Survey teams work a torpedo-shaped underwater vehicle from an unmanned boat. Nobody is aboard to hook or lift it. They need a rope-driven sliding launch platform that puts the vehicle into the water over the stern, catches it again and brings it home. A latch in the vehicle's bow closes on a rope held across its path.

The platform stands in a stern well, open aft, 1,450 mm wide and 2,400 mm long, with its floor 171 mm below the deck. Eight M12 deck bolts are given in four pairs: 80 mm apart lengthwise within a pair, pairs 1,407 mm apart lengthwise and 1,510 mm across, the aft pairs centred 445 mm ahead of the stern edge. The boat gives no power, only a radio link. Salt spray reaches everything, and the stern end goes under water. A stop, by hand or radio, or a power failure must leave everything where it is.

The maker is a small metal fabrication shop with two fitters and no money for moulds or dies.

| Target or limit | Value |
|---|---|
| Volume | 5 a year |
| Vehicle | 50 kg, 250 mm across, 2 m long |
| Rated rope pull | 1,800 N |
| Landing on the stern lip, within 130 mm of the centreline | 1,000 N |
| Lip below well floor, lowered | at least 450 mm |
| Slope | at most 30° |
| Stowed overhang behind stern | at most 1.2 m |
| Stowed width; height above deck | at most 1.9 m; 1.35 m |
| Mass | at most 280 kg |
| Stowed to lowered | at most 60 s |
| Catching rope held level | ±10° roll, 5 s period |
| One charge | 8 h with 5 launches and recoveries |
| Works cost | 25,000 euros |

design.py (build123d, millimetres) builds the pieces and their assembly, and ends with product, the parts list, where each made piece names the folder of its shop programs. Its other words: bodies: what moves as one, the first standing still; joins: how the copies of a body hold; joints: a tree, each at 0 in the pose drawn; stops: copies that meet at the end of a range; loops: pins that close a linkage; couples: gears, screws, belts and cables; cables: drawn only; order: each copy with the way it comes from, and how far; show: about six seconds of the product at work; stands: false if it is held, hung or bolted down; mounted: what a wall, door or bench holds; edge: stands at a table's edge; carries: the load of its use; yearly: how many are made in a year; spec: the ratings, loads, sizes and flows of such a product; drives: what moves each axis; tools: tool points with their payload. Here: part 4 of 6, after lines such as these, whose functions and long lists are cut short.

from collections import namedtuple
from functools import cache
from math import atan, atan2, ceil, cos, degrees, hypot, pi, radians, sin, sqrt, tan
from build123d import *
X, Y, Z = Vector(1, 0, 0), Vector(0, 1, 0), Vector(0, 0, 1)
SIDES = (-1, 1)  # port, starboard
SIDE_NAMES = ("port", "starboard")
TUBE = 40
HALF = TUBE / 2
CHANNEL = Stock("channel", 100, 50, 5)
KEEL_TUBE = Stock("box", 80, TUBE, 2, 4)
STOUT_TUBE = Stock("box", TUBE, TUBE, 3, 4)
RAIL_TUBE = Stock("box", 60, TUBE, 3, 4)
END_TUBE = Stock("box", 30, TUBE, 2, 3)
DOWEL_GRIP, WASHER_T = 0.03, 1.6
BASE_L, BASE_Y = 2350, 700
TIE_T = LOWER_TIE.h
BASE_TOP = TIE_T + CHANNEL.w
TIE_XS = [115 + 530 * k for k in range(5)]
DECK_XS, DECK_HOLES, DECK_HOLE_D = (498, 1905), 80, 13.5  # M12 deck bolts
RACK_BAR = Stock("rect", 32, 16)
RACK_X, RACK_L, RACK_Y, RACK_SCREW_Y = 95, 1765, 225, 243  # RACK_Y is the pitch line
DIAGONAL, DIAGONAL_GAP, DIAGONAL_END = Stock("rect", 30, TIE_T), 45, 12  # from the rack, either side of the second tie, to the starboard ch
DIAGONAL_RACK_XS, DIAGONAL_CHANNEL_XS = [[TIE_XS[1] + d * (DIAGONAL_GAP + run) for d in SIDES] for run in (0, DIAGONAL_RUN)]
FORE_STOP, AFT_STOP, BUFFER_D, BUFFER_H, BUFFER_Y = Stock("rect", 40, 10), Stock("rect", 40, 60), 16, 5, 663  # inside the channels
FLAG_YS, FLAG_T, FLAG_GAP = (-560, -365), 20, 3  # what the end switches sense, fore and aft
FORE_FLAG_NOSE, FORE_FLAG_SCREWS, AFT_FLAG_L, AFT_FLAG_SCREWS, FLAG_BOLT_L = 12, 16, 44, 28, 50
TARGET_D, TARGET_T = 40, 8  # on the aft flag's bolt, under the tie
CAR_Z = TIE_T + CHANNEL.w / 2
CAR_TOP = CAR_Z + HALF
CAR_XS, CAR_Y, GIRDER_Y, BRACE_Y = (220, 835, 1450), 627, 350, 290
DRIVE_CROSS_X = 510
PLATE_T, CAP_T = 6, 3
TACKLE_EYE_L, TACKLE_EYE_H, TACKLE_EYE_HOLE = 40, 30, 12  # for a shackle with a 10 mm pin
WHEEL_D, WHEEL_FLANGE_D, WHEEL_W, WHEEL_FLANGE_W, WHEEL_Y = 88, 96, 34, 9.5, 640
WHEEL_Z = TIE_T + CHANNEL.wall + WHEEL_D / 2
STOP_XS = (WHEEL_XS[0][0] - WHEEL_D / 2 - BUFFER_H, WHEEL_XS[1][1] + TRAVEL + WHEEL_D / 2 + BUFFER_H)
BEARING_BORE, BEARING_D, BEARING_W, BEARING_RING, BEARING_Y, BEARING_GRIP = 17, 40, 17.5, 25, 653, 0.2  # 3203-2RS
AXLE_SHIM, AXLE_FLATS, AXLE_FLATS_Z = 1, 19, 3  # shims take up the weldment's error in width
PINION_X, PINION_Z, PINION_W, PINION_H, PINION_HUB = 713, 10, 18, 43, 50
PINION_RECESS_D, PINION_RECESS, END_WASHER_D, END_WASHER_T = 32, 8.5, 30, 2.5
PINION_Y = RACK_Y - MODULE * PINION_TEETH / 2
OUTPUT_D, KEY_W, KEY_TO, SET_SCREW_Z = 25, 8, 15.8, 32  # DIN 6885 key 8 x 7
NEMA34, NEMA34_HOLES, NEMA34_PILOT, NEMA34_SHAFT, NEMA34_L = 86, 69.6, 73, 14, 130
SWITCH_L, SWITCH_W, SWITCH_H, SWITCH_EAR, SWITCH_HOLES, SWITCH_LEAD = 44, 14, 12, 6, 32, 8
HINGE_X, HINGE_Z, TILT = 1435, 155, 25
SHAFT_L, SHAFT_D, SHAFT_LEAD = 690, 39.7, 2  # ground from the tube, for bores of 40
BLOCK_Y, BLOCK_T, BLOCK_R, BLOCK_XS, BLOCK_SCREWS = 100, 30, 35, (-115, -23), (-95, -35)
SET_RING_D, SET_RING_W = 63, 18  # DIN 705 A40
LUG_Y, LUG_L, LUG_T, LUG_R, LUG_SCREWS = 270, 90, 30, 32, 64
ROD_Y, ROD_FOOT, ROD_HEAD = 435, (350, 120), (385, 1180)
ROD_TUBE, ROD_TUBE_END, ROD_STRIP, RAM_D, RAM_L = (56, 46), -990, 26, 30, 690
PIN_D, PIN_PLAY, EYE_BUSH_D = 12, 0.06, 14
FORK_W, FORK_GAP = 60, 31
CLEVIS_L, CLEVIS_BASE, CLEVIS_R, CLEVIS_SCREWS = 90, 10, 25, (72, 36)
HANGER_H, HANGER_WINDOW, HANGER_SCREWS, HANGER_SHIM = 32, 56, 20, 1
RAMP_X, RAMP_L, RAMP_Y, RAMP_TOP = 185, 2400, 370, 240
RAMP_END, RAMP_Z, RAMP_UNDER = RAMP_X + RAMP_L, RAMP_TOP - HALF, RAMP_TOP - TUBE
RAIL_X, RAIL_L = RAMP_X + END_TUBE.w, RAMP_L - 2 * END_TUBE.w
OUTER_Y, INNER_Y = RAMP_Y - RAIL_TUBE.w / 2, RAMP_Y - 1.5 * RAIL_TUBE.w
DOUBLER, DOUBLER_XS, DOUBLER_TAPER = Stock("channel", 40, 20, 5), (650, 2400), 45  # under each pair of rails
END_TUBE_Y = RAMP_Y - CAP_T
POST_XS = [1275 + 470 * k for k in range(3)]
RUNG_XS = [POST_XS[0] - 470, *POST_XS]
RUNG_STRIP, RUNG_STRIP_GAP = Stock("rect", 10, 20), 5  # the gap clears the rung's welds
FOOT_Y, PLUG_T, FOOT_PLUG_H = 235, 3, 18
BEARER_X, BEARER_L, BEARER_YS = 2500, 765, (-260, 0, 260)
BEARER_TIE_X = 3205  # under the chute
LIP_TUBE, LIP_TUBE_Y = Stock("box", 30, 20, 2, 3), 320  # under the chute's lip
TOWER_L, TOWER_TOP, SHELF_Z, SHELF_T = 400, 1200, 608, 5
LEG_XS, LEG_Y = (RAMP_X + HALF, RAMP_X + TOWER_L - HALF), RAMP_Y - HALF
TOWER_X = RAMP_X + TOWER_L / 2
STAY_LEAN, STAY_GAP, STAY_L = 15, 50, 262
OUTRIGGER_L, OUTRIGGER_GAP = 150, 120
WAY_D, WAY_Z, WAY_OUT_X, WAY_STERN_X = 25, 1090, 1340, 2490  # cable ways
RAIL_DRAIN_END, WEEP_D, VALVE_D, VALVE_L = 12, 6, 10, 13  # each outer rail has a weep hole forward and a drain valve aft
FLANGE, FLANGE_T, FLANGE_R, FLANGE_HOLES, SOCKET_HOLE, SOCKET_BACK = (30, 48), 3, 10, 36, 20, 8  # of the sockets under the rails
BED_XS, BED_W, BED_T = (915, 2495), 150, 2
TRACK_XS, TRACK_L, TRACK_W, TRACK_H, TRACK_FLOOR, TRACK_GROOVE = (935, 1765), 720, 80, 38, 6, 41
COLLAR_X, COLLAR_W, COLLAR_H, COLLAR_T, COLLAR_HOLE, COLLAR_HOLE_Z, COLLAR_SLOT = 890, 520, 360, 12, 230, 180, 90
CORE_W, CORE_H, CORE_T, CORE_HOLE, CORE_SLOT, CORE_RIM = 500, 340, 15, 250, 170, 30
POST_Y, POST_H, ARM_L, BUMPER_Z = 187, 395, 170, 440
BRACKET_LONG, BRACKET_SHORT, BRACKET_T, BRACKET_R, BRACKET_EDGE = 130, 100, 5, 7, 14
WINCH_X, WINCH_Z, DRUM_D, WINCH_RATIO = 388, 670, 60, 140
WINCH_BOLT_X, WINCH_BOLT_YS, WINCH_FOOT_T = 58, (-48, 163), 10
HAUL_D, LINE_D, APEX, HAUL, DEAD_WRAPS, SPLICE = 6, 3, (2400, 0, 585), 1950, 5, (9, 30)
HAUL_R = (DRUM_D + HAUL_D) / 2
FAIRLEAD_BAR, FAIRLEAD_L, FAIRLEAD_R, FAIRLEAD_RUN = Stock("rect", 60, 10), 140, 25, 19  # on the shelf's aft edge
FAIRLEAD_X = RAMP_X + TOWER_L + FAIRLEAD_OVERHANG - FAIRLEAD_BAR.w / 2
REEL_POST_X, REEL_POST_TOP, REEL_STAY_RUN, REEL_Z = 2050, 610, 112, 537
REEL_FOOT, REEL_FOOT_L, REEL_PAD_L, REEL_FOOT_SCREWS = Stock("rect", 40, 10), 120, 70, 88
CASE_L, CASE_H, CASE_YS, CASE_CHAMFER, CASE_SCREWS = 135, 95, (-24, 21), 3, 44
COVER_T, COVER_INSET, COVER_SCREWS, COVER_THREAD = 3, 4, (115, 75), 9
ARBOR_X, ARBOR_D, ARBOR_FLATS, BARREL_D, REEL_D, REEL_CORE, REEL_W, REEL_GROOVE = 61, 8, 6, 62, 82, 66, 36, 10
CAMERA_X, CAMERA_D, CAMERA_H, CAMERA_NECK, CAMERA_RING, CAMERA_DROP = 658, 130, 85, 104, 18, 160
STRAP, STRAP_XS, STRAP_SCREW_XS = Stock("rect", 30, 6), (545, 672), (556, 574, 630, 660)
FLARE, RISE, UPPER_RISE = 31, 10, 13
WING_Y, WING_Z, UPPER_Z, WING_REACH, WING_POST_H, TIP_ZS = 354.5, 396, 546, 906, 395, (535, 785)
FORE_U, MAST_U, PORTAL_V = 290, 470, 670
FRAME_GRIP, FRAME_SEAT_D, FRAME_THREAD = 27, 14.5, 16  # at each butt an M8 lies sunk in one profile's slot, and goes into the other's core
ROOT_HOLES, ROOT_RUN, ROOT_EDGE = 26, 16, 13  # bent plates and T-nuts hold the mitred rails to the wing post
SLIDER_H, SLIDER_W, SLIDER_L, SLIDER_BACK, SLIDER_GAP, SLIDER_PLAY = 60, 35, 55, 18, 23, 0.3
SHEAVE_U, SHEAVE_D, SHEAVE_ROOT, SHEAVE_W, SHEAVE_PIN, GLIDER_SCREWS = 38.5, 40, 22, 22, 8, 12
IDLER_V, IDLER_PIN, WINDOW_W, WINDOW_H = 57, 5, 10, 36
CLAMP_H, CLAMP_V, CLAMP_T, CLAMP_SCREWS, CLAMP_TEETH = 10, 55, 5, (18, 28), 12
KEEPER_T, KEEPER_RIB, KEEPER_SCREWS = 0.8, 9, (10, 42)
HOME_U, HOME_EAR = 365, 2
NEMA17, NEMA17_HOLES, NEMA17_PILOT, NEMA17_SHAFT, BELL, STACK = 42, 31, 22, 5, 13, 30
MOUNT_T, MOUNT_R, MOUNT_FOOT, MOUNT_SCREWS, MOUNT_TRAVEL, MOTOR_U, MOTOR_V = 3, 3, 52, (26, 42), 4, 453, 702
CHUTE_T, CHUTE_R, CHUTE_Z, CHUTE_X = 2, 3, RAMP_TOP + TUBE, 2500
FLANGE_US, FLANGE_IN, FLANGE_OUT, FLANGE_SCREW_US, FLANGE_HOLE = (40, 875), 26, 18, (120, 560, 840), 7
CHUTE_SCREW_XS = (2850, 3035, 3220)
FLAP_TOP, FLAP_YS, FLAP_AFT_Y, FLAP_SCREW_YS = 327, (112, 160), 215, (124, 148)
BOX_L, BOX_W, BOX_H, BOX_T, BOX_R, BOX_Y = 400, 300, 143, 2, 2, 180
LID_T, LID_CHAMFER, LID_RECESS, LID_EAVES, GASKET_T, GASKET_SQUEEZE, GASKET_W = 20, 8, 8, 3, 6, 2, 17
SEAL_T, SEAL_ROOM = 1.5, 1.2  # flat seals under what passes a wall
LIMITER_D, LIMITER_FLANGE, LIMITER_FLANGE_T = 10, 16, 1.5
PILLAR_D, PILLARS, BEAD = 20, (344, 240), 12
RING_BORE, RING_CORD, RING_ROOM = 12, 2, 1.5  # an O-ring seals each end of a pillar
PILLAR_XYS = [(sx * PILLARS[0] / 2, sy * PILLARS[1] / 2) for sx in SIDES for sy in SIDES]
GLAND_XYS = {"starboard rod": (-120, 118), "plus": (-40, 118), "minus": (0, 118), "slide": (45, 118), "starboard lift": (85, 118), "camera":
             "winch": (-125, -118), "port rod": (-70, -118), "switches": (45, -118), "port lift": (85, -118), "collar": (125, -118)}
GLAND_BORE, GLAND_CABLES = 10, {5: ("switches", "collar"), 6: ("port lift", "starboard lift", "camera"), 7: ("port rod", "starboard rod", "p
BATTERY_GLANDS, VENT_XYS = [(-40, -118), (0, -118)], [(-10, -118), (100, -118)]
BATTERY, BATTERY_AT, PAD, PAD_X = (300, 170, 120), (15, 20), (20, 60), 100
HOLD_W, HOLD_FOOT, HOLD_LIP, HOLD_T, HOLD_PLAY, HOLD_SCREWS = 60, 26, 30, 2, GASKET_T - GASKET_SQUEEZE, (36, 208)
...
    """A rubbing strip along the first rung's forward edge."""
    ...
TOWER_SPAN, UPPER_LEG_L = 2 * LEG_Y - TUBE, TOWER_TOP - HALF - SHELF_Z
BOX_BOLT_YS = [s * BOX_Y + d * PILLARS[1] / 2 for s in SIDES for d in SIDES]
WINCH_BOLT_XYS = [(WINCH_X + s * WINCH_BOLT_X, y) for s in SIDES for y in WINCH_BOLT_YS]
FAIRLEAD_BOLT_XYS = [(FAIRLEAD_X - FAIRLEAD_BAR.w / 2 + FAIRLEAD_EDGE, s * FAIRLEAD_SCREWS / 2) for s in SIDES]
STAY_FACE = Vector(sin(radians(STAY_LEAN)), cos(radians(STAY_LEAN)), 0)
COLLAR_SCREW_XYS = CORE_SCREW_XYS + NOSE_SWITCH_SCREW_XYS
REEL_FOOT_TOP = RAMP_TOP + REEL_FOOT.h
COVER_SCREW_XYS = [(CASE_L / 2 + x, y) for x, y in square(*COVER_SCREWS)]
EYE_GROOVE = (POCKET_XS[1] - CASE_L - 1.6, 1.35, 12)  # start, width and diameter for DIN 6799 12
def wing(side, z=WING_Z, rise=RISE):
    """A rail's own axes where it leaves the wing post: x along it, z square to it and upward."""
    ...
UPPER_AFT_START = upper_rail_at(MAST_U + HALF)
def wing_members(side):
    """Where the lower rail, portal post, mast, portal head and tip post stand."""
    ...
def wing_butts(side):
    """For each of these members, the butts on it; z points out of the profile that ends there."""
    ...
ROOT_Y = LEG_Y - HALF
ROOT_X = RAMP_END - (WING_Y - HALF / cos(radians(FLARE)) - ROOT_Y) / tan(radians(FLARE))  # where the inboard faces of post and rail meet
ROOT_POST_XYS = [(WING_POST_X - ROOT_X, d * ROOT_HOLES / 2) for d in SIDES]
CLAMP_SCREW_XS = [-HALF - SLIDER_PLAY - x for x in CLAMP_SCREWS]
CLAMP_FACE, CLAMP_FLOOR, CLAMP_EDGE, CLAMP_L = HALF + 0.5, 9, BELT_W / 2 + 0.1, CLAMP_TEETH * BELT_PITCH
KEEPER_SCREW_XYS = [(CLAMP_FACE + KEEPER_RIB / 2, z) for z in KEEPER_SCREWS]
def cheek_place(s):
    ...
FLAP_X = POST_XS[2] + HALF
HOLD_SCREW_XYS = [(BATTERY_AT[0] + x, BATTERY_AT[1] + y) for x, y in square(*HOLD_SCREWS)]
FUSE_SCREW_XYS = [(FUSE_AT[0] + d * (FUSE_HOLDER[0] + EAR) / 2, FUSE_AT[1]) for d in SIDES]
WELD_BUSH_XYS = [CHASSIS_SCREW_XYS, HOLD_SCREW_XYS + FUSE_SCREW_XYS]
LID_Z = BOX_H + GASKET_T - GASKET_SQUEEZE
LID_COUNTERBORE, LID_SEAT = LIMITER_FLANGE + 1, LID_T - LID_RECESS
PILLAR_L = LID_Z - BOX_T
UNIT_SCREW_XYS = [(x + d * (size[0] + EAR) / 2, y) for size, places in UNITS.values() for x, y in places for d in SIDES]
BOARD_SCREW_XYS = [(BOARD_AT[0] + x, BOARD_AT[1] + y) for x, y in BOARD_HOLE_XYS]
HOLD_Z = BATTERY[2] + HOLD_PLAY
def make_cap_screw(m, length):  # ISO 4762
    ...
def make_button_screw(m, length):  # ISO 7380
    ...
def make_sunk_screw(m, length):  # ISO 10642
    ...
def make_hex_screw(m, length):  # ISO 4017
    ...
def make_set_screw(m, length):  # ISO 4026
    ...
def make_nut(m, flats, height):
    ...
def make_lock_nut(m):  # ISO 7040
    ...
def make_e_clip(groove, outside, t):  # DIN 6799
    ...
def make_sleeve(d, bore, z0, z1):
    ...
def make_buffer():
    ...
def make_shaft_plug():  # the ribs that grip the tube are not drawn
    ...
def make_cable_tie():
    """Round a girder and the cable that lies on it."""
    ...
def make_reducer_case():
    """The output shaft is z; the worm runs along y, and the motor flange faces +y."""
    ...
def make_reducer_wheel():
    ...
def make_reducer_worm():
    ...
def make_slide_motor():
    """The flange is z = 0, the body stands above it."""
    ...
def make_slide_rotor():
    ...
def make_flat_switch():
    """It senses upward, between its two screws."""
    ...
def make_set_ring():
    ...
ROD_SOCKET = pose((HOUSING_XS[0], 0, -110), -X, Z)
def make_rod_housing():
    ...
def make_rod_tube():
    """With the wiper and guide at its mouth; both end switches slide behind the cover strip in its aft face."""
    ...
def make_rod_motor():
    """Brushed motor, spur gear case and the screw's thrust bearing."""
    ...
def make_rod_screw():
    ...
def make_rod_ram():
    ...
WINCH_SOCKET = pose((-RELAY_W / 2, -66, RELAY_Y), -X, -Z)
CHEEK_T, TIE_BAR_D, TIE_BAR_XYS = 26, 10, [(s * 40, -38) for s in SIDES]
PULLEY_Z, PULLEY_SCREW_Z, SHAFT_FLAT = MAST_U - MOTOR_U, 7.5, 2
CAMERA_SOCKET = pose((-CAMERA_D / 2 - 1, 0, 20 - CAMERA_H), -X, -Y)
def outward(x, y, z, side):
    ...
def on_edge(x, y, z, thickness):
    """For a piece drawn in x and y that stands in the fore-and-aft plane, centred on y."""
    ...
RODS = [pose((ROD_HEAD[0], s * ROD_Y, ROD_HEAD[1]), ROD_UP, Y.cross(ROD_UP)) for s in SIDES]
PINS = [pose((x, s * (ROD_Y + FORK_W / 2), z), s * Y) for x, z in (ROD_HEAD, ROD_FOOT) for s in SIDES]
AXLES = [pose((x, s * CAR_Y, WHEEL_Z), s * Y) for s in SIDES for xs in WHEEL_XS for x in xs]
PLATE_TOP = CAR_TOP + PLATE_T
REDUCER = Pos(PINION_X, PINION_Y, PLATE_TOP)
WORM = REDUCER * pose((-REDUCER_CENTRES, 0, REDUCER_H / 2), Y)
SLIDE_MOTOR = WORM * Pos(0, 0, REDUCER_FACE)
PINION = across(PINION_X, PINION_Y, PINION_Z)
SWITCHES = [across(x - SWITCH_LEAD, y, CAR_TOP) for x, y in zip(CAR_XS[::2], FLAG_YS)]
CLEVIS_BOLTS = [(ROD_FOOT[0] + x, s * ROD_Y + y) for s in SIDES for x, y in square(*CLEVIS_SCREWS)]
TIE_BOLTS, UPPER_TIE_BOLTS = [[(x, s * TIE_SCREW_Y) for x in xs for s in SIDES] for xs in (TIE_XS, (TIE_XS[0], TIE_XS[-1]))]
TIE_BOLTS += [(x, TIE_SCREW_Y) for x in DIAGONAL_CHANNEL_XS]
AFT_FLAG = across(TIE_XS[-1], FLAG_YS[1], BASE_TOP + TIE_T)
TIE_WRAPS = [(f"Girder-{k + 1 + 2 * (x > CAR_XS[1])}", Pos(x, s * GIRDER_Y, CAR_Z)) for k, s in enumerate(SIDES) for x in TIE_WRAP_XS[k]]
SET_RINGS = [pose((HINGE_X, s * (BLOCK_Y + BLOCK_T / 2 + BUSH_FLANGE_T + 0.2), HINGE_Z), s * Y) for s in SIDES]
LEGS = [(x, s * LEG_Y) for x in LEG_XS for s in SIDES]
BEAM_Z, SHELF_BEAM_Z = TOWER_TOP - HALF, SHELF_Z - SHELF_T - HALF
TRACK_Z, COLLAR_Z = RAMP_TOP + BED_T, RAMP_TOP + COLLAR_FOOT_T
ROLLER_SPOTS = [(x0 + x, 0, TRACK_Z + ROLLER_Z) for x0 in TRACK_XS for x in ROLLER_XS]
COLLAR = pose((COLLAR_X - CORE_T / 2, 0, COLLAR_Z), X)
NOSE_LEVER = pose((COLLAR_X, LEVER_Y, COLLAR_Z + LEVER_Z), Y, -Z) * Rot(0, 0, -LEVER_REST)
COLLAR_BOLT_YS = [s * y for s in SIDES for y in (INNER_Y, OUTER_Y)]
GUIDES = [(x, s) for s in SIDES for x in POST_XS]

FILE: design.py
BRACKETS = [*[pose((x, s * (POST_Y + HALF), RAMP_TOP + TUBE), s * Y, s * X) for x, s in GUIDES], *[pose((WING_POST_X - HALF, s * LEG_Y, RAMP_TOP), Z, -Y) for s in SIDES]]
LONG_LEG, SHORT_LEG = pose((0, BRACKET_EDGE - BRACKET_LONG, 0), Z, Y), pose((0, 0, BRACKET_SHORT - BRACKET_EDGE), -Y, Z)
BRACKET_SLOTS = [*[b * leg for b in BRACKETS[:len(GUIDES)] for leg in (LONG_LEG, SHORT_LEG)], *[b * SHORT_LEG for b in BRACKETS[len(GUIDES):]]]
ARM_SLOTS = [pose((x, s * y, RAMP_TOP), -Z, Y) for x, s in GUIDES for y in (INNER_Y, OUTER_Y)]
BUMPERS = [pose((x, s * (POST_Y - HALF), BUMPER_Z), -s * Y, Z) for x, s in GUIDES]
WINCH = pose((WINCH_X, 0, WINCH_Z), Y)
HAUL_WAY = (Vector(WINCH_X, 0, WINCH_Z - HAUL_R) - Vector(APEX)).normalized()
CASES = [pose((REEL_POST_X + HALF, s * LEG_Y, REEL_Z), s * Y) for s in SIDES]
REELS = [case * Pos(ARBOR_X, 0, 0) for case in CASES]
WINGS = [wing(s) for s in SIDES]
_, PORTAL_POSTS, MASTS, PORTAL_HEADS, TIP_POSTS = zip(*map(wing_members, SIDES))
FRAME_SEATS, PORTAL_SEATS = [[wing_butts(s)[member][k] * Pos(0, 0, FRAME_GRIP) for s in SIDES for member, k in picks] for picks in (
    [(0, 0), (1, 0), (2, 0), (0, 1), (4, 0), (4, 1)], [(3, 0), (2, 1)])]
ROOTS = [(s, z, rise) for s in SIDES for z, rise in ((WING_Z, RISE), (UPPER_Z, UPPER_RISE))]
ROOT_PLATES = [pose((ROOT_X, s * ROOT_Y, z + ROOT_RUN * tan(radians(rise))), -s * Y) for s, z, rise in ROOTS]
ROOT_SLOTS = [slot for plate, (s, z, rise) in zip(ROOT_PLATES, ROOTS) for slot in (
    wing(s, z, rise) * pose((ROOT_RUN / cos(radians(rise)), -s * HALF, 0), -s * Y), *[plate * pose((*xy, 0), Z, Y) for xy in ROOT_POST_XYS])]
SLIDERS = [w * pose((MAST_U - HALF - SLIDER_PLAY, -SLIDER_W / 2, HALF + SLIDER_H / 2), Y, -X) for w in WINGS]
SHEAVES = [w * Pos(MAST_U - HALF - SLIDER_PLAY - SHEAVE_U, 0, HALF + SLIDER_H / 2) for w in WINGS]
CLAMPS = [w * Pos(MAST_U, 0, HALF + CLAMP_V) for w in WINGS]
KEEPERS = [clamp * pose((CLAMP_EDGE, 0, 0), X) for clamp in CLAMPS]
IDLERS = [w * pose((MAST_U, 0, IDLER_V), X, Z) for w in WINGS]
LIFT_MOTORS = [w * pose((MOTOR_U, 0, MOTOR_V), X, Z) for w in WINGS]
FLANGE_SLOTS = [w * pose((u, 0, -HALF), -Z) for w in WINGS for u in FLANGE_SCREW_US]
END_TUBE_XS = (RAMP_X + END_TUBE.w / 2, RAMP_END - END_TUBE.w / 2)
OUTER_RAILS = [f"{side.title()} rail-1" for side in SIDE_NAMES]
RAIL_LANES = [*[(f"Inner rail-{k + 1}", s * INNER_Y) for k, s in enumerate(SIDES)], *[(rail, s * OUTER_Y) for rail, s in zip(OUTER_RAILS, SIDES)]]
POST_RUNGS = [rung for k in range(2) for rung in (f"Post rung-{2 * k + 1}", f"Post rung-{2 * k + 2}", f"Flap rung-{k + 1}")]
SMALL_SLEEVES = [  # each with the tube that it is welded into
    *[("Spine-1", upright(x, y, RAMP_UNDER)) for x, y in SPINE_BOLTS], *[(rail, upright(COLLAR_X, y, RAMP_UNDER)) for rail, y in RAIL_LANES],
    *[(f"Flap rung-{k + 1}", Pos(FLAP_X - TUBE, s * y, RAMP_Z)) for k, s in enumerate(SIDES) for y in FLAP_SCREW_YS],
    *[(beam, upright(TOWER_X + s * PILLARS[0] / 2, y, TOWER_TOP - TUBE)) for beam, s in zip(("Fore beam-1", "Aft beam-1"), SIDES) for y in BOX_BOLT_YS],
    *[("Aft beam-1", upright(x, 0, TOWER_TOP - TUBE)) for x in STRAP_SCREW_XS[:2]]]
LARGE_SLEEVES = [
    *[(rail, upright(x, y, RAMP_UNDER)) for rail, y in RAIL_LANES for x in POST_XS],
    *[(rung, upright(x, s * POST_Y, RAMP_UNDER)) for rung, (x, s) in zip(POST_RUNGS, GUIDES)],
    *[(rail, upright(HINGE_X + d * LUG_SCREWS / 2, s * LUG_Y, RAMP_UNDER)) for (rail, _), s in zip(RAIL_LANES, SIDES) for d in SIDES],
    *[(rail, upright(x, s * LEG_Y, RAMP_UNDER)) for rail, s in zip(OUTER_RAILS, SIDES) for x in (*REEL_SCREW_XS, WING_BOLT_X)],
    *[("Stern tube-1", upright(WING_POST_X, s * LEG_Y, RAMP_UNDER)) for s in SIDES],
    *[(f"Outrigger-{2 * k + j + 1}", Pos(TOWER_X + e * (OUTRIGGER_GAP / 2 + HALF) - HALF, s * ROD_Y + d * HANGER_SCREWS / 2, BEAM_Z))
      for k, s in enumerate(SIDES) for j, e in enumerate(SIDES) for d in SIDES]]
HOMES = [w * pose((HOME_U, 0, PORTAL_V - TUBE), -Z) for w in WINGS]
FLAP_BOLT_YS = [s * y for s in SIDES for y in FLAP_SCREW_YS]
CONTROL, POWER = BOXES = [Pos(TOWER_X, s * BOX_Y, TOWER_TOP) for s in SIDES]
CHASSIS_TOP = CHASSIS_Z + CHASSIS_T
GLANDS = [*[CONTROL * Pos(*xy) for xy in GLAND_XYS.values()], *[POWER * Pos(*xy) for xy in BATTERY_GLANDS]]
GLANDS_FOR = {d: [k for k, name in enumerate([*GLAND_XYS, "plus", "minus"]) if name in names] for d, names in GLAND_CABLES.items()}
VENTS = [box * Pos(*xy) for box, xy in zip(BOXES, VENT_XYS)]
PILLAR_FEET = [box * Pos(x, y, BOX_T) for box in BOXES for x, y in PILLAR_XYS]
PANELS = [box * pose((-BOX_L / 2, y, z), -X) for box, (y, z) in ((CONTROL, STOP_BUTTON_AT), (POWER, ISOLATOR_AT), (POWER, CHARGER_AT))]
SEALED = Pos(0, 0, SEAL_ROOM)
CLAMP_TOP = POWER * Pos(*BATTERY_AT, BOX_T + HOLD_Z)
PADS = [CLAMP_TOP * place * Pos(0, 0, -GASKET_T) for d in SIDES for place in (
    Pos(d * PAD_X, 0, 0), *[pose(d * out * (size / 2 + HOLD_PLAY) - Z * (HOLD_PLAY + PAD[0] / 2), d * out, Z) for out, size in zip((X, Y), BATTERY)])]
FLIP = Rot(180, 0, 0)
CAMERA = Pos(CAMERA_X, 0, TOWER_TOP)
LEG_WAYS = [pose((LEG_XS[1] - HALF, s * LEG_Y, WAY_Z), -X) for s in SIDES]
PLUGS = {**{name: place * SEALED * Pos(0, 0, FLANGE_T) for name, place in RAIL_SOCKETS.items()}, "camera": CAMERA * CAMERA_SOCKET,
         **{f"{side} rod": place * ROD_SOCKET for side, place in zip(SIDE_NAMES, RODS)}}
ROD_PLUGS = [f"Plug-{list(PLUGS).index(f'{side} rod') + 1}" for side in SIDE_NAMES]


def unit_places(name):
    return [CONTROL * Pos(x, y, CHASSIS_TOP) for x, y in UNITS[name][1]]


AT = {
    # base
    "Base channel": [Pos(BASE_L, -BASE_Y, CAR_Z) * Rot(0, 0, 180) * Rot(90, 0, 0), Pos(0, BASE_Y, CAR_Z) * Rot(90, 0, 0)],
    "Deck bracket": [pose((x, s * BASE_Y, TIE_T), s * Y, -s * X) for s in SIDES for x in DECK_XS],
    "Fore tie": [across(TIE_XS[0], -BASE_Y, TIE_T / 2)],
    "Lower tie": [across(x, -BASE_Y, TIE_T / 2) for x in TIE_XS[1:]],
    "Rack diagonal": [pose((x, RACK_SCREW_Y, TIE_T / 2), Z, d * X + Y) * Pos(-DIAGONAL_END, 0, 0) for x, d in zip(DIAGONAL_RACK_XS, SIDES)],
    "Tie screw": [pose((x, y, 0), -Z) for x, y in TIE_BOLTS],
    "Tie nut": [Pos(x, y, TIE_T + CHANNEL.wall) for x, y in TIE_BOLTS],
    "Upper tie": [across(TIE_XS[0], -BASE_Y, BASE_TOP + TIE_T / 2)],
    "Flag tie": [across(TIE_XS[-1], -BASE_Y, BASE_TOP + TIE_T / 2)],
    "Upper tie screw": [Pos(x, y, BASE_TOP + TIE_T) for x, y in UPPER_TIE_BOLTS],
    "Upper tie nut": [pose((x, y, BASE_TOP - CHANNEL.wall), -Z) for x, y in UPPER_TIE_BOLTS[:2]],
    "Rack": [Pos(RACK_X, RACK_Y - RACK_LINE, TIE_T + RACK_BAR.h / 2)],
    "Rack screw": [pose((x, RACK_SCREW_Y, 0), -Z) for x in RACK_SCREW_XS],
    "Fore flag": [on_edge(TIE_XS[0], FLAG_YS[0], TIE_T, FLAG_T)],
    "Fore flag screw": [pose((TIE_XS[0] + d * FORE_FLAG_SCREWS / 2, FLAG_YS[0], 0), -Z) for d in SIDES],
    "Aft flag": [AFT_FLAG * Pos(-AFT_FLAG_L / 2, 0, FLAG_T / 2)],
    "Aft flag screw": [AFT_FLAG * pose((d * AFT_FLAG_SCREWS / 2, 0, -TIE_T), -Z) for d in SIDES],
    "Flag bolt": [Pos(TIE_XS[-1], FLAG_YS[1], FLAG_Z + FLAG_BOLT_L)],
    "Flag nut": [AFT_FLAG * Pos(0, 0, FLAG_T)],
    "Flag target": [Pos(TIE_XS[-1], FLAG_YS[1], FLAG_Z)],

    "Target nut": [Pos(TIE_XS[-1], FLAG_YS[1], FLAG_Z + TARGET_T)],
    "Fore stop": [upright(STOP_XS[0] - FORE_STOP.h / 2, s * STOP_Y, CAR_Z - AFT_STOP.h / 2) for s in SIDES],
    "Aft stop": [pose((TIE_XS[-1] - s * AFT_STOP_L / 2, s * STOP_Y, BASE_TOP - CHANNEL.wall - AFT_STOP.h / 2), Z, s * X) for s in SIDES],
    "Buffer": [pose((x, s * BUFFER_Y, WHEEL_Z), e * X) for e, x in zip(SIDES, STOP_XS) for s in SIDES],
    # carriage
    "End cross tube": [across(CAR_XS[0], -CAR_Y, CAR_Z)],
    "Hinge cross tube": [across(CAR_XS[2], -CAR_Y, CAR_Z)],
    "Middle cross tube": [across(CAR_XS[1], -CAR_Y, CAR_Z)],
    "Cross tube cap": [pose((x, s * CAR_Y, CAR_Z), s * Y) for x in CAR_XS[::2] + CAR_XS[1:2] for s in SIDES],
    "Fore side tube": [Pos(CAR_XS[0] + HALF, s * (CAR_Y - HALF), CAR_Z) for s in SIDES],
    "Aft side tube": [Pos(CAR_XS[1] + HALF, s * (CAR_Y - HALF), CAR_Z) for s in SIDES],
    "Axle boss": [a * upright(0, 0, -TUBE) for a in AXLES],
    "Girder": [Pos(x + HALF, s * GIRDER_Y, CAR_Z) for x in CAR_XS[:2] for s in SIDES],
    "Keel tube": [Pos(x + HALF, 0, CAR_Z) for x in CAR_XS[:2]],
    "Inner strut": [across(DRIVE_CROSS_X, KEEL_TUBE.w / 2, CAR_Z)],
    "Outer strut": [across(DRIVE_CROSS_X, GIRDER_Y + HALF, CAR_Z)],
    "Carriage brace": [pose((CAR_XS[1] + d * HALF, s * BRACE_Y, CAR_Z), -d * s * Z, d * X - s * Y) for d, s in ((-1, -1), (1, -1), (1, 1))],
    "Rod plate": [Pos(ROD_FOOT[0], s * ROD_Y, CAR_TOP) * Rot(0, 0, 0 if s > 0 else 180) for s in SIDES],
    "Drive plate": [Pos(PINION_X, PINION_Y, CAR_TOP)],
    "Hinge seat": [Pos(HINGE_X, 0, CAR_TOP)],
    "Tackle eye": [on_edge(CAR_XS[0] - HALF - TACKLE_EYE_L / 2, 0, CAR_Z, PLATE_T)],
    "Wheel axle": AXLES,
    "Axle shim": AXLES,
    "Axle nut": [a * Pos(0, 0, -TUBE) * FLIP for a in AXLES],
    "Wheel bearing inner": [a * Pos(0, 0, AXLE_SEAT) for a in AXLES],
    "Wheel bearing outer": [a * Pos(0, 0, AXLE_SEAT) for a in AXLES],
    "Axle clip": [a * Pos(0, 0, AXLE_GROOVE[0]) for a in AXLES],
    "Wheel": [a * Pos(0, 0, WHEEL_Y - CAR_Y) for a in AXLES],
    "Reducer case": [REDUCER],
    "Reducer wheel": [REDUCER * Rot(0, 0, 90)],
    "Reducer worm": [WORM],
    "Reducer screw": [REDUCER * pose((x, y, -PLATE_T), -Z) for x, y in REDUCER_SCREW_XYS],
    "Slide motor": [SLIDE_MOTOR],
    "Slide rotor": [SLIDE_MOTOR],
    "Slide motor screw": [SLIDE_MOTOR * Pos(x, y, 10) for x, y in square(NEMA34_HOLES)],
    "Pinion": [PINION],
    "Pinion screw": [PINION * pose((KEY_TO - 0.3 + 10, 0, SET_SCREW_Z), X)],
    "Pinion washer": [PINION * Pos(0, 0, PINION_RECESS) * FLIP],
    "Pinion bolt": [PINION * Pos(0, 0, PINION_RECESS - END_WASHER_T) * FLIP],
    "End switch": SWITCHES,
    "Switch screw": [p * Pos(d * SWITCH_HOLES / 2, 0, SWITCH_EAR) for p in SWITCHES for d in SIDES],
    "Cable tie": [place for _, place in TIE_WRAPS],
    "Hinge block": [on_edge(HINGE_X, s * BLOCK_Y, HINGE_Z, BLOCK_T) for s in SIDES],
    "Hinge bush": [pose((HINGE_X, s * (BLOCK_Y + BLOCK_T / 2), HINGE_Z), s * Y) for s in SIDES],
    "Block screw": [pose((HINGE_X + x, s * BLOCK_Y, CAR_TOP), -Z) for s in SIDES for x in BLOCK_SCREWS],
    "Rod clevis": [on_edge(ROD_FOOT[0], s * ROD_Y, ROD_FOOT[1], FORK_W) for s in SIDES],
    "Clevis screw": [Pos(x, y, PLATE_TOP + CLEVIS_BASE) for x, y in CLEVIS_BOLTS],
    "Clevis nut": [pose((x, y, CAR_TOP), -Z) for x, y in CLEVIS_BOLTS],
    # hinge and push rods
    "Hinge shaft": [pose((HINGE_X, 0, HINGE_Z), Y)],
    "Shaft plug": [pose((HINGE_X, s * SHAFT_L / 2, HINGE_Z), -s * Y) for s in SIDES],
    "Hinge lug": [on_edge(HINGE_X, s * LUG_Y, HINGE_Z, LUG_T) for s in SIDES],
    "Lug screw": [Pos(HINGE_X + d * LUG_SCREWS / 2, s * LUG_Y, RAMP_TOP) for s in SIDES for d in SIDES],
    "Lug set screw": [pose((HINGE_X, s * LUG_Y, HINGE_Z - SHAFT_D / 2 - 12), -Z) for s in SIDES],
    "Set ring": SET_RINGS,
    "Ring set screw": [r * pose((SHAFT_D / 2 + 12, 0, SET_RING_W / 2), X) for r in SET_RINGS],
    "Rod hanger": [Pos(TOWER_X - HANGER_L / 2, s * ROD_Y, ROD_HEAD[1]) for s in SIDES],
    "Hanger shim": [pose((TOWER_X + e * HANGER_L / 2, s * ROD_Y, ROD_HEAD[1]), e * X, e * Y) for e in SIDES for s in SIDES],
    "Hanger screw": [pose((TOWER_X + e * (OUTRIGGER_GAP / 2 + TUBE), s * ROD_Y + d * HANGER_SCREWS / 2, BEAM_Z), e * X) for e in SIDES for s in SIDES for d in SIDES],
    "Rod pin": PINS,
    "Pin clip": [p * Pos(0, 0, PIN_GROOVE[0]) for p in PINS],
    "Rod housing": RODS,
    "Rod tube": RODS,
    "Rod motor": RODS,
    "Rod screw": RODS,
    "Rod ram": RODS,
    "Eye bush": [p * Pos(0, 0, -FORK_W / 2) for p in PINS],
    # ramp
    "Port rail": [Pos(RAIL_X, -OUTER_Y, RAMP_Z)],
    "Starboard rail": [Pos(RAIL_X, OUTER_Y, RAMP_Z)],
    "Inner rail": [pose((RAIL_X, s * INNER_Y, RAMP_Z), s * Z) for s in SIDES],
    "Spine": [Pos(RAIL_X, 0, RAMP_Z)],
    "Rail doubler": [Pos(DOUBLER_XS[0], s * (INNER_Y + OUTER_Y) / 2, RAMP_UNDER - DOUBLER.h) for s in SIDES],
    "Head tube": [across(END_TUBE_XS[0], -END_TUBE_Y, RAMP_Z)],
    "Stern tube": [across(END_TUBE_XS[1], -END_TUBE_Y, RAMP_Z)],
    "End tube cap": [pose((x, s * END_TUBE_Y, RAMP_Z), s * Y) for x in END_TUBE_XS for s in SIDES],
    "Rung": [outward(RUNG_XS[0], RAIL_TUBE.w / 2, RAMP_Z, s) for s in SIDES],
    "Rung strip": [outward(RUNG_XS[0] - HALF - RUNG_STRIP.w / 2, RAIL_TUBE.w / 2 + RUNG_STRIP_GAP, RAMP_TOP - RUNG_STRIP.h / 2, s) for s in SIDES],
    "Post rung": [outward(x, RAIL_TUBE.w / 2, RAMP_Z, s) for s in SIDES for x in RUNG_XS[1:-1]],
    "Flap rung": [outward(RUNG_XS[-1], RAIL_TUBE.w / 2, RAMP_Z, s) for s in SIDES],
    "Ramp foot": [upright(LEG_XS[0], s * FOOT_Y, CAR_TOP + PLUG_T) for s in SIDES],
    "Foot plug": [Pos(LEG_XS[0], s * FOOT_Y, CAR_TOP) for s in SIDES],
    "Side bearer": [Pos(BEARER_X, y, RAMP_TOP + HALF) for y in BEARER_YS[::2]],
    "Middle bearer": [Pos(BEARER_X, BEARER_YS[1], RAMP_TOP + HALF)],
    "Bearer tie": [outward(BEARER_TIE_X, HALF, RAMP_TOP + HALF, s) for s in SIDES],
    "Lip tube": [across(BEARER_X + BEARER_L + LIP_TUBE.w / 2, -LIP_TUBE_Y, CHUTE_Z - LIP_TUBE.h / 2)],
    "Small crush tube": [place for _, place in SMALL_SLEEVES],
    "Large crush tube": [place for _, place in LARGE_SLEEVES],
    # tower
    "Lower leg": [upright(x, y, RAMP_TOP) for x, y in LEGS],
    "Shelf side": [Pos(LEG_XS[0] + HALF, s * LEG_Y, SHELF_BEAM_Z) for s in SIDES],
    "Shelf beam": [across(x, -TOWER_SPAN / 2, SHELF_BEAM_Z) for x in LEG_XS],
    "Shelf": [Pos(TOWER_X, 0, SHELF_Z - SHELF_T)],
    "Upper leg": [upright(x, y, SHELF_Z) for x, y in LEGS[:2]],
    "Cable leg": [upright(x, y, SHELF_Z) * FLIP for x, y in LEGS[2:]],
    "Top side": [Pos(LEG_XS[0], s * LEG_Y, BEAM_Z) for s in SIDES],
    "Fore beam": [across(LEG_XS[0], -TOWER_SPAN / 2, BEAM_Z)],
    "Aft beam": [across(LEG_XS[1], -TOWER_SPAN / 2, BEAM_Z)],
    "Tower stay": [pose((x, s * (TOWER_SPAN / 2 - STAY_GAP), SHELF_Z), -s * X, s * Y * STAY_FACE.X + Z * STAY_FACE.Y) for x in LEG_XS for s in SIDES],
    "Outrigger": [outward(TOWER_X + d * (OUTRIGGER_GAP / 2 + HALF), RAMP_Y, BEAM_Z, s) for s in SIDES for d in SIDES],
    "Outrigger tie": [Pos(TOWER_X - OUTRIGGER_GAP / 2, s * (RAMP_Y + OUTRIGGER_L - HALF), BEAM_Z) for s in SIDES],
    "Leg grommet": LEG_WAYS,
    "Port leg seal": LEG_WAYS[:1],
    "Starboard leg seal": LEG_WAYS[1:],
    "Rail grommet": [Pos(LEG_XS[1], s * LEG_Y, RAMP_TOP) for s in SIDES],
    "Blind grommet": [pose((LEG_XS[1], s * LEG_Y, RAMP_UNDER), -Z) for s in SIDES],
    "Drain valve": [pose((RAIL_X + RAIL_L - RAIL_DRAIN_END, s * OUTER_Y, RAMP_UNDER), -Z) for s in SIDES],
    "Socket gasket": list(RAIL_SOCKETS.values()),
    "Rail socket": [p * SEALED for p in RAIL_SOCKETS.values()],
    "Socket screw": [p * SEALED * Pos(0, d * FLANGE_HOLES / 2, FLANGE_T) for p in RAIL_SOCKETS.values() for d in SIDES],
    "Plug": list(PLUGS.values()),
    "Camera strap": [Pos(STRAP_XS[0], 0, TOWER_TOP + STRAP.h / 2)],
    "Strap bolt": [Pos(x, 0, TOWER_TOP + STRAP.h) for x in STRAP_SCREW_XS[:2]],
    "Strap nut": [pose((x, 0, TOWER_TOP - TUBE), -Z) for x in STRAP_SCREW_XS[:2]],
    "Camera screw": [Pos(x, 0, TOWER_TOP + STRAP.h) for x in STRAP_SCREW_XS[2:]],
    "Camera": [CAMERA],
    # winch
    "Winch motor": [WINCH],
    "Winch cap": [WINCH],
    "Winch gearbox": [WINCH],
    "Winch drum": [WINCH],
    "Winch armature": [WINCH],
    "Winch relay box": [WINCH],
    "Winch knob": [WINCH],
    "Winch tie bar": [WINCH * Pos(*xy) for xy in TIE_BAR_XYS],
    "Winch bolt": [Pos(x, y, SHELF_Z + WINCH_FOOT_T) for x, y in WINCH_BOLT_XYS],
    "Winch nut": [pose((x, y, SHELF_Z - SHELF_T), -Z) for x, y in WINCH_BOLT_XYS],
    "Winch plug": [WINCH * WINCH_SOCKET],
    "Fairlead": [across(FAIRLEAD_X, -FAIRLEAD_L / 2, SHELF_Z + FAIRLEAD_BAR.h / 2)],
    "Fairlead screw": [Pos(x, y, SHELF_Z + FAIRLEAD_BAR.h) for x, y in FAIRLEAD_BOLT_XYS],
    "Fairlead nut": [pose((x, y, SHELF_Z - SHELF_T), -Z) for x, y in FAIRLEAD_BOLT_XYS],
    "Rope splice": [pose(APEX, HAUL_WAY, Y)],
    # cradle
    "Track bed": [Pos(sum(BED_XS) / 2, 0, RAMP_TOP)],
    "Roller track": [Pos(x, 0, TRACK_Z) for x in TRACK_XS],
    "Track sleeve": [Pos(x, y, TRACK_Z) for x, y in TRACK_BOLTS],
    "Track washer": [Pos(x, y, TRACK_Z + TRACK_FLOOR) for x, y in TRACK_BOLTS],
    "Track bolt": [Pos(x, y, TRACK_Z + TRACK_FLOOR + WASHER_T) for x, y in TRACK_BOLTS],
    "Track nut": [pose((x, y, RAMP_UNDER), -Z) for x, y in TRACK_BOLTS],
    "Roller": [pose(at, Y) for at in ROLLER_SPOTS],
    "Roller axle": [pose(at, Y) * Pos(0, 0, -TRACK_W / 2) for at in ROLLER_SPOTS],
    "Collar foot": [Pos(COLLAR_X, 0, RAMP_TOP)],
    "Collar core": [COLLAR],
    "Nose switch": [COLLAR],
    "Nose lever": [NOSE_LEVER],
    "Collar back plate": [COLLAR * Pos(0, 0, -COLLAR_T)],
    "Collar nose plate": [COLLAR * Pos(0, 0, CORE_T)],
    "Collar screw": [COLLAR * pose((x, y, -COLLAR_T), -Z) for x, y in COLLAR_SCREW_XYS],
    "Collar bolt": [Pos(COLLAR_X, y, COLLAR_Z) for y in COLLAR_BOLT_YS],
    "Collar nut": [pose((COLLAR_X, y, RAMP_UNDER), -Z) for y in COLLAR_BOLT_YS],
    "Spine screw": [pose((COLLAR_X, 0, RAMP_UNDER), -Z)],
    "Guide post": [upright(x, s * POST_Y, RAMP_TOP) for x, s in GUIDES],
    "Post screw": [pose((x, s * POST_Y, RAMP_UNDER), -Z) for x, s in GUIDES],
    "Guide arm": [outward(x, POST_Y + HALF, RAMP_TOP + HALF, s) for x, s in GUIDES],
    "Post bracket": BRACKETS,
    "Bracket rib": [b * pose((BRACKET_T / 2, -BRACKET_T, BRACKET_T), -X, -Y) for b in BRACKETS],
    "Bracket nut": BRACKET_SLOTS,
    "Bracket screw": [slot * Pos(0, 0, BRACKET_T) for slot in BRACKET_SLOTS],
    "Arm nut": ARM_SLOTS,
    "Arm screw": [slot * Pos(0, 0, TUBE) for slot in ARM_SLOTS],
    "Bumper nut": BUMPERS,
    "Bumper plate": BUMPERS,
    "Bumper nose": BUMPERS,
    # rope tensioners
    "Port tensioner post": [upright(REEL_POST_X, -LEG_Y, REEL_FOOT_TOP)],
    "Starboard tensioner post": [upright(REEL_POST_X, LEG_Y, REEL_FOOT_TOP)],
    "Tensioner stay": [pose((REEL_SCREW_XS[0], s * LEG_Y, REEL_FOOT_TOP), Z - X, X + Z) for s in SIDES],
    "Tensioner foot": [Pos(REEL_POST_X - REEL_FOOT_L / 2, s * LEG_Y, RAMP_TOP + REEL_FOOT.h / 2) for s in SIDES],
    "Tensioner pad": [Pos(REEL_SCREW_XS[0] - REEL_PAD_L / 2, s * LEG_Y, RAMP_TOP + REEL_FOOT.h / 2) for s in SIDES],
    "Foot screw": [pose((x, s * LEG_Y, RAMP_UNDER), -Z) for s in SIDES for x in REEL_SCREW_XS],
    "Tensioner case": CASES,
    "Tensioner cover": [c * Pos(0, 0, CASE_YS[1]) for c in CASES],
    "Case screw": [c * pose((-STOUT_TUBE.wall, d * CASE_SCREWS / 2, 0), -X) for c in CASES for d in SIDES],
    "Cover screw": [c * Pos(x, y, CASE_YS[1] + COVER_T) for c in CASES for x, y in COVER_SCREW_XYS],
    "Spring arbor": REELS,
    "Spring barrel": REELS,
    "Line drum": REELS,
    "Line eye": [c * pose((CASE_L, 0, 0), X) for c in CASES],
    "Eye clip": [c * pose((CASE_L + EYE_GROOVE[0], 0, 0), X, -Z) for c in CASES],
    # chute and wings
    "Chute floor": [Pos(CHUTE_X, 0, CHUTE_Z)],
    "Port cheek": [cheek_place(-1)],
    "Starboard cheek": [cheek_place(1)],
    "Port flap": [pose((FLAP_X, 0, RAMP_Z), X)],
    "Starboard flap": [pose((FLAP_X, 0, RAMP_Z), X)],
    "Chute screw": [Pos(x, y, CHUTE_Z + CHUTE_T) for y in BEARER_YS[::2] for x in CHUTE_SCREW_XS],
    "Flap bolt": [pose((FLAP_X - TUBE, y, RAMP_Z), -X) for y in FLAP_BOLT_YS],
    "Flap nut": [pose((FLAP_X + CHUTE_T, y, RAMP_Z), X) for y in FLAP_BOLT_YS],
    "Wing post": [upright(WING_POST_X, s * LEG_Y, RAMP_TOP) for s in SIDES],
    "Wing post screw": [pose((WING_POST_X, s * LEG_Y, RAMP_UNDER), -Z) for s in SIDES],
    "Wing bolt": [Pos(WING_BOLT_X, s * LEG_Y, RAMP_TOP + BRACKET_T) for s in SIDES],
    "Wing nut": [pose((WING_BOLT_X, s * LEG_Y, RAMP_UNDER), -Z) for s in SIDES],
    "Port lower rail": WINGS[:1],
    "Starboard lower rail": WINGS[1:],
    "Port upper rail": [wing(-1, UPPER_Z, UPPER_RISE)],
    "Starboard upper rail": [wing(1, UPPER_Z, UPPER_RISE)],
    "Tip rail": [wing(s, UPPER_Z, UPPER_RISE) * Pos(UPPER_AFT_START, 0, 0) for s in SIDES],
    "Tip post": TIP_POSTS,
    "Portal post": PORTAL_POSTS,
    "Portal head": PORTAL_HEADS,
    "Portal screw": PORTAL_SEATS,
    "Lift mast": MASTS,
    "Frame screw": FRAME_SEATS,
    "Root plate": ROOT_PLATES,
    "Root nut": ROOT_SLOTS,
    "Root screw": [slot * Pos(0, 0, BRACKET_T) for slot in ROOT_SLOTS],
    "Hammer nut": FLANGE_SLOTS,
    "Flange screw": [slot * Pos(0, 0, CHUTE_T) for slot in FLANGE_SLOTS],
    # corner lifts
    "Motor mount": [w * pose((MOTOR_U, 0, PORTAL_V), Z, -Y) for w in WINGS],
    "Mount nut": [w * Pos(MOTOR_U - sum(MOUNT_SCREWS) / 2, 0, PORTAL_V) for w in WINGS],
    "Mount screw": [w * Pos(MOTOR_U - u, 0, PORTAL_V + MOUNT_T) for w in WINGS for u in MOUNT_SCREWS],
    "Lift motor front": LIFT_MOTORS,
    "Lift motor stack": LIFT_MOTORS,
    "Lift motor back": LIFT_MOTORS,
    "Lift rotor": LIFT_MOTORS,
    "Lift motor screw": [m * Pos(x, y, MOUNT_T) for m in LIFT_MOTORS for x, y in square(NEMA17_HOLES)],
    "Belt pulley": LIFT_MOTORS,
    "Pulley screw": [m * pose((SHAFT_FLAT + 5, 0, PULLEY_SCREW_Z), X) for m in LIFT_MOTORS],
    "Idler wheel": IDLERS,
    "Idler sleeve": IDLERS,
    "Idler pin": [p * Pos(0, 0, -8) for p in IDLERS],
    "Belt": IDLERS,
    "Glider": [w * pose((MAST_U - HALF, 0, HALF + SLIDER_H / 2), -X, Z) for w in WINGS],
    "Slider": SLIDERS,
    "Glider screw": [p * pose((SLIDER_BACK, d * GLIDER_SCREWS / 2, SLIDER_W / 2), X) for p in SLIDERS for d in SIDES],
    "Sheave": SHEAVES,
    "Sheave pin": [p * Pos(0, 0, -SLIDER_H / 2) for p in SHEAVES],
    "Belt clamp": CLAMPS,
    "Clamp screw": [c * pose((x, CLAMP_FACE + CLAMP_T, 0), Y) for c in CLAMPS for x in CLAMP_SCREW_XS],
    "Belt keeper": KEEPERS,
    "Keeper screw": [p * Pos(x, y, KEEPER_T) for p in KEEPERS for x, y in KEEPER_SCREW_XYS],
    "Home switch": HOMES,
    "Home nut": HOMES,
    "Home screw": [p * Pos(0, 0, HOME_EAR) for p in HOMES],
    # energy module
    "Control box": [CONTROL],
    "Battery box": [POWER],
    "Corner seal": [b * Pos(x, y, BOX_T) * Rot(0, 0, turn) for b in BOXES for (x, y), turn in zip(square(BOX_L - 2 * BOX_T, BOX_W - 2 * BOX_T), (0, 270, 90, 180))],
    "Box pillar": PILLAR_FEET,
    "Pillar ring": [p * Pos(0, 0, z) for z in (RING_ROOM / 2, PILLAR_L - RING_ROOM / 2) for p in PILLAR_FEET],
    "Box screw": [b * pose((x, y, -TUBE), -Z) for b in BOXES for x, y in PILLAR_XYS],
    "Control lid": [CONTROL * Pos(0, 0, LID_Z)],
    "Battery lid": [POWER * Pos(0, 0, LID_Z)],
    "Lid gasket": [b * Pos(0, 0, LID_Z - GASKET_T) for b in BOXES],
    "Lid sleeve": [b * Pos(x, y, LID_Z) for b in BOXES for x, y in PILLAR_XYS],
    "Lid screw": [b * Pos(x, y, LID_Z + LID_SEAT + LIMITER_FLANGE_T) for b in BOXES for x, y in PILLAR_XYS],
    "Gland": [g * FLIP for g in GLANDS],
    "Sensor cable seal": [GLANDS[k] * FLIP for k in GLANDS_FOR[5]],
    "Lift cable seal": [GLANDS[k] * FLIP for k in GLANDS_FOR[6]],
    "Power cable seal": [GLANDS[k] * FLIP for k in GLANDS_FOR[7]],
    "Slide cable seal": [GLANDS[k] * FLIP for k in GLANDS_FOR[8]],
    "Gland nut": [g * Pos(0, 0, BOX_T) for g in GLANDS],
    "Vent seal": [v * FLIP for v in VENTS],
    "Vent": [v * FLIP * SEALED for v in VENTS],
    "Vent nut": [v * Pos(0, 0, BOX_T) for v in VENTS],
    "Weld bush": [box * Pos(*xy) for box, xys in zip(BOXES, WELD_BUSH_XYS) for xy in xys],
    "Chassis": [CONTROL * Pos(0, 0, CHASSIS_Z)],
    "Chassis screw": [CONTROL * Pos(x, y, CHASSIS_TOP) for x, y in CHASSIS_SCREW_XYS],
    "Slide driver": unit_places("Slide driver"),
    "Lift driver": unit_places("Lift driver"),
    "Contactor": unit_places("Contactor"),
    "Attitude sensor": unit_places("Attitude sensor"),
    "Rod driver": unit_places("Rod driver"),
    "Winch driver": unit_places("Winch driver"),
    "Terminal block": unit_places("Terminal block"),
    "Computer": unit_places("Computer"),
    "Stop receiver": unit_places("Stop receiver"),
    "Unit screw": [CONTROL * Pos(x, y, CHASSIS_TOP + 3) for x, y in UNIT_SCREW_XYS],
    "Board standoff": [CONTROL * Pos(x, y, CHASSIS_Z) for x, y in BOARD_SCREW_XYS],
    "Control board": [CONTROL * Pos(*BOARD_AT, CHASSIS_Z + BOARD_LIFT)],
    "Board screw": [CONTROL * Pos(x, y, CHASSIS_Z + BOARD_LIFT + BOARD_T) for x, y in BOARD_SCREW_XYS],
    "Panel seal": [PANELS[0], PANELS[1] * Pos(0, 0, -BOX_T) * FLIP, PANELS[2]],
    "Stop button": [PANELS[0] * SEALED],
    "Isolator": [PANELS[1] * SEALED.inverse()],
    "Charging socket": [PANELS[2] * SEALED],
    "Panel nut": [PANELS[0] * Pos(0, 0, -BOX_T) * FLIP, PANELS[1], PANELS[2] * Pos(0, 0, -BOX_T) * FLIP],
    "Battery": [POWER * Pos(*BATTERY_AT, BOX_T)],
    "Battery clamp": [CLAMP_TOP],
    "Battery pad": PADS,
    "Fuse holder": [POWER * Pos(*FUSE_AT, CHASSIS_Z)],
    "Battery box screw": [POWER * Pos(x, y, CHASSIS_Z + t) for xys, t in ((HOLD_SCREW_XYS, HOLD_T), (FUSE_SCREW_XYS, 3)) for x, y in xys],
}


def copies(piece, name):
    return [place * piece for place in AT[name]]


if __name__ == "__main__":
    assembly = Compound(children=[
        *copies(make_base_channel(), "Base channel"),  # Base channel
        *copies(make_deck_bracket(), "Deck bracket"),  # Deck bracket
        *copies(make_fore_tie(), "Fore tie"),  # Fore tie
        *copies(make_lower_tie(), "Lower tie"),  # Lower tie
        *copies(make_rack_diagonal(), "Rack diagonal"),  # Rack diagonal
        *copies(make_sunk_screw(6, 20), "Tie screw"),  # Tie screw
        *copies(make_lock_nut(6), "Tie nut"),  # Tie nut
        *copies(make_upper_tie(), "Upper tie"),  # Upper tie
        *copies(make_flag_tie(), "Flag tie"),  # Flag tie
        *copies(make_hex_screw(6, 20), "Upper tie screw"),  # Upper tie screw
        *copies(make_lock_nut(6), "Upper tie nut"),  # Upper tie nut
        *copies(make_rack(), "Rack"),  # Rack
        *copies(make_sunk_screw(6, 16), "Rack screw"),  # Rack screw
        *copies(make_fore_flag(), "Fore flag"),  # Fore flag
        *copies(make_sunk_screw(6, 16), "Fore flag screw"),  # Fore flag screw
        *copies(make_aft_flag(), "Aft flag"),  # Aft flag
        *copies(make_sunk_screw(5, 16), "Aft flag screw"),  # Aft flag screw
        *copies(make_hex_screw(8, 50), "Flag bolt"),  # Flag bolt
        *copies(make_nut(8, 13, 6.8), "Flag nut"),  # Flag nut
        *copies(make_flag_target(), "Flag target"),  # Flag target
        *copies(make_nut(8, 13, 4), "Target nut"),  # Target nut
        *copies(make_fore_stop(), "Fore stop"),  # Fore stop

        *copies(make_aft_stop(), "Aft stop"),  # Aft stop
        *copies(make_buffer(), "Buffer"),  # Buffer
        *copies(make_end_cross_tube(), "End cross tube"),  # End cross tube
        *copies(make_hinge_cross_tube(), "Hinge cross tube"),  # Hinge cross tube
        *copies(make_middle_cross_tube(), "Middle cross tube"),  # Middle cross tube
        *copies(make_cross_tube_cap(), "Cross tube cap"),  # Cross tube cap
        *copies(make_fore_side_tube(), "Fore side tube"),  # Fore side tube
        *copies(make_aft_side_tube(), "Aft side tube"),  # Aft side tube
        *copies(make_axle_boss(), "Axle boss"),  # Axle boss
        *copies(make_girder(), "Girder"),  # Girder
        *copies(make_keel_tube(), "Keel tube"),  # Keel tube
        *copies(make_inner_strut(), "Inner strut"),  # Inner strut
        *copies(make_outer_strut(), "Outer strut"),  # Outer strut
        *copies(make_carriage_brace(), "Carriage brace"),  # Carriage brace
        *copies(make_rod_plate(), "Rod plate"),  # Rod plate
        *copies(make_drive_plate(), "Drive plate"),  # Drive plate
        *copies(make_hinge_seat(), "Hinge seat"),  # Hinge seat
        *copies(make_tackle_eye(), "Tackle eye"),  # Tackle eye
        *copies(make_wheel_axle(), "Wheel axle"),  # Wheel axle
        *copies(make_sleeve(22, 16.1, 0, AXLE_SHIM), "Axle shim"),  # Axle shim
        *copies(make_lock_nut(16), "Axle nut"),  # Axle nut
        *copies(make_sleeve(BEARING_RING, BEARING_BORE, 0, BEARING_W), "Wheel bearing inner"),  # Wheel bearing inner
        *copies(make_sleeve(BEARING_D, BEARING_RING + 0.1, 0, BEARING_W), "Wheel bearing outer"),  # Wheel bearing outer
        *copies(make_e_clip(12, 23, 1.3), "Axle clip"),  # Axle clip
        *copies(make_wheel(), "Wheel"),  # Wheel
        *copies(make_reducer_case(), "Reducer case"),  # Reducer case
        *copies(make_reducer_wheel(), "Reducer wheel"),  # Reducer wheel
        *copies(make_reducer_worm(), "Reducer worm"),  # Reducer worm
        *copies(make_cap_screw(8, 20), "Reducer screw"),  # Reducer screw
        *copies(make_slide_motor(), "Slide motor"),  # Slide motor
        *copies(make_slide_rotor(), "Slide rotor"),  # Slide rotor
        *copies(make_cap_screw(6, 20), "Slide motor screw"),  # Slide motor screw
        *copies(make_pinion(), "Pinion"),  # Pinion
        *copies(make_set_screw(6, 10), "Pinion screw"),  # Pinion screw
        *copies(make_sleeve(END_WASHER_D, 10.5, 0, END_WASHER_T), "Pinion washer"),  # Pinion washer
        *copies(make_button_screw(10, 20), "Pinion bolt"),  # Pinion bolt
        *copies(make_flat_switch(), "End switch"),  # End switch
        *copies(make_cap_screw(3, 10), "Switch screw"),  # Switch screw
        *copies(make_cable_tie(), "Cable tie"),  # Cable tie
        *copies(make_hinge_block(), "Hinge block"),  # Hinge block
        *copies(make_hinge_bush(), "Hinge bush"),  # Hinge bush
        *copies(make_cap_screw(10, 25), "Block screw"),  # Block screw
        *copies(make_rod_clevis(), "Rod clevis"),  # Rod clevis
        *copies(make_button_screw(8, 30), "Clevis screw"),  # Clevis screw
        *copies(make_lock_nut(8), "Clevis nut"),  # Clevis nut
        *copies(make_hinge_shaft(), "Hinge shaft"),  # Hinge shaft
        *copies(make_shaft_plug(), "Shaft plug"),  # Shaft plug
        *copies(make_hinge_lug(), "Hinge lug"),  # Hinge lug
        *copies(make_button_screw(8, 55), "Lug screw"),  # Lug screw
        *copies(make_set_screw(8, 12), "Lug set screw"),  # Lug set screw
        *copies(make_set_ring(), "Set ring"),  # Set ring
        *copies(make_set_screw(10, 12), "Ring set screw"),  # Ring set screw
        *copies(make_rod_hanger(), "Rod hanger"),  # Rod hanger
        *copies(make_hanger_shim(), "Hanger shim"),  # Hanger shim
        *copies(make_button_screw(8, 55), "Hanger screw"),  # Hanger screw
        *copies(make_rod_pin(), "Rod pin"),  # Rod pin
        *copies(make_e_clip(9, 18.5, 1.1), "Pin clip"),  # Pin clip
        *copies(make_rod_housing(), "Rod housing"),  # Rod housing
        *copies(make_rod_tube(), "Rod tube"),  # Rod tube
        *copies(make_rod_motor(), "Rod motor"),  # Rod motor
        *copies(make_rod_screw(), "Rod screw"),  # Rod screw
        *copies(make_rod_ram(), "Rod ram"),  # Rod ram
        *copies(make_sleeve(EYE_BUSH_D, PIN_D, *about(RAM_D - 4)), "Eye bush"),  # Eye bush
        *copies(make_port_rail(), "Port rail"),  # Port rail
        *copies(make_starboard_rail(), "Starboard rail"),  # Starboard rail
        *copies(make_inner_rail(), "Inner rail"),  # Inner rail
        *copies(make_spine(), "Spine"),  # Spine
        *copies(make_rail_doubler(), "Rail doubler"),  # Rail doubler
        *copies(make_head_tube(), "Head tube"),  # Head tube
        *copies(make_stern_tube(), "Stern tube"),  # Stern tube
        *copies(make_end_tube_cap(), "End tube cap"),  # End tube cap
        *copies(make_rung(), "Rung"),  # Rung
        *copies(make_rung_strip(), "Rung strip"),  # Rung strip
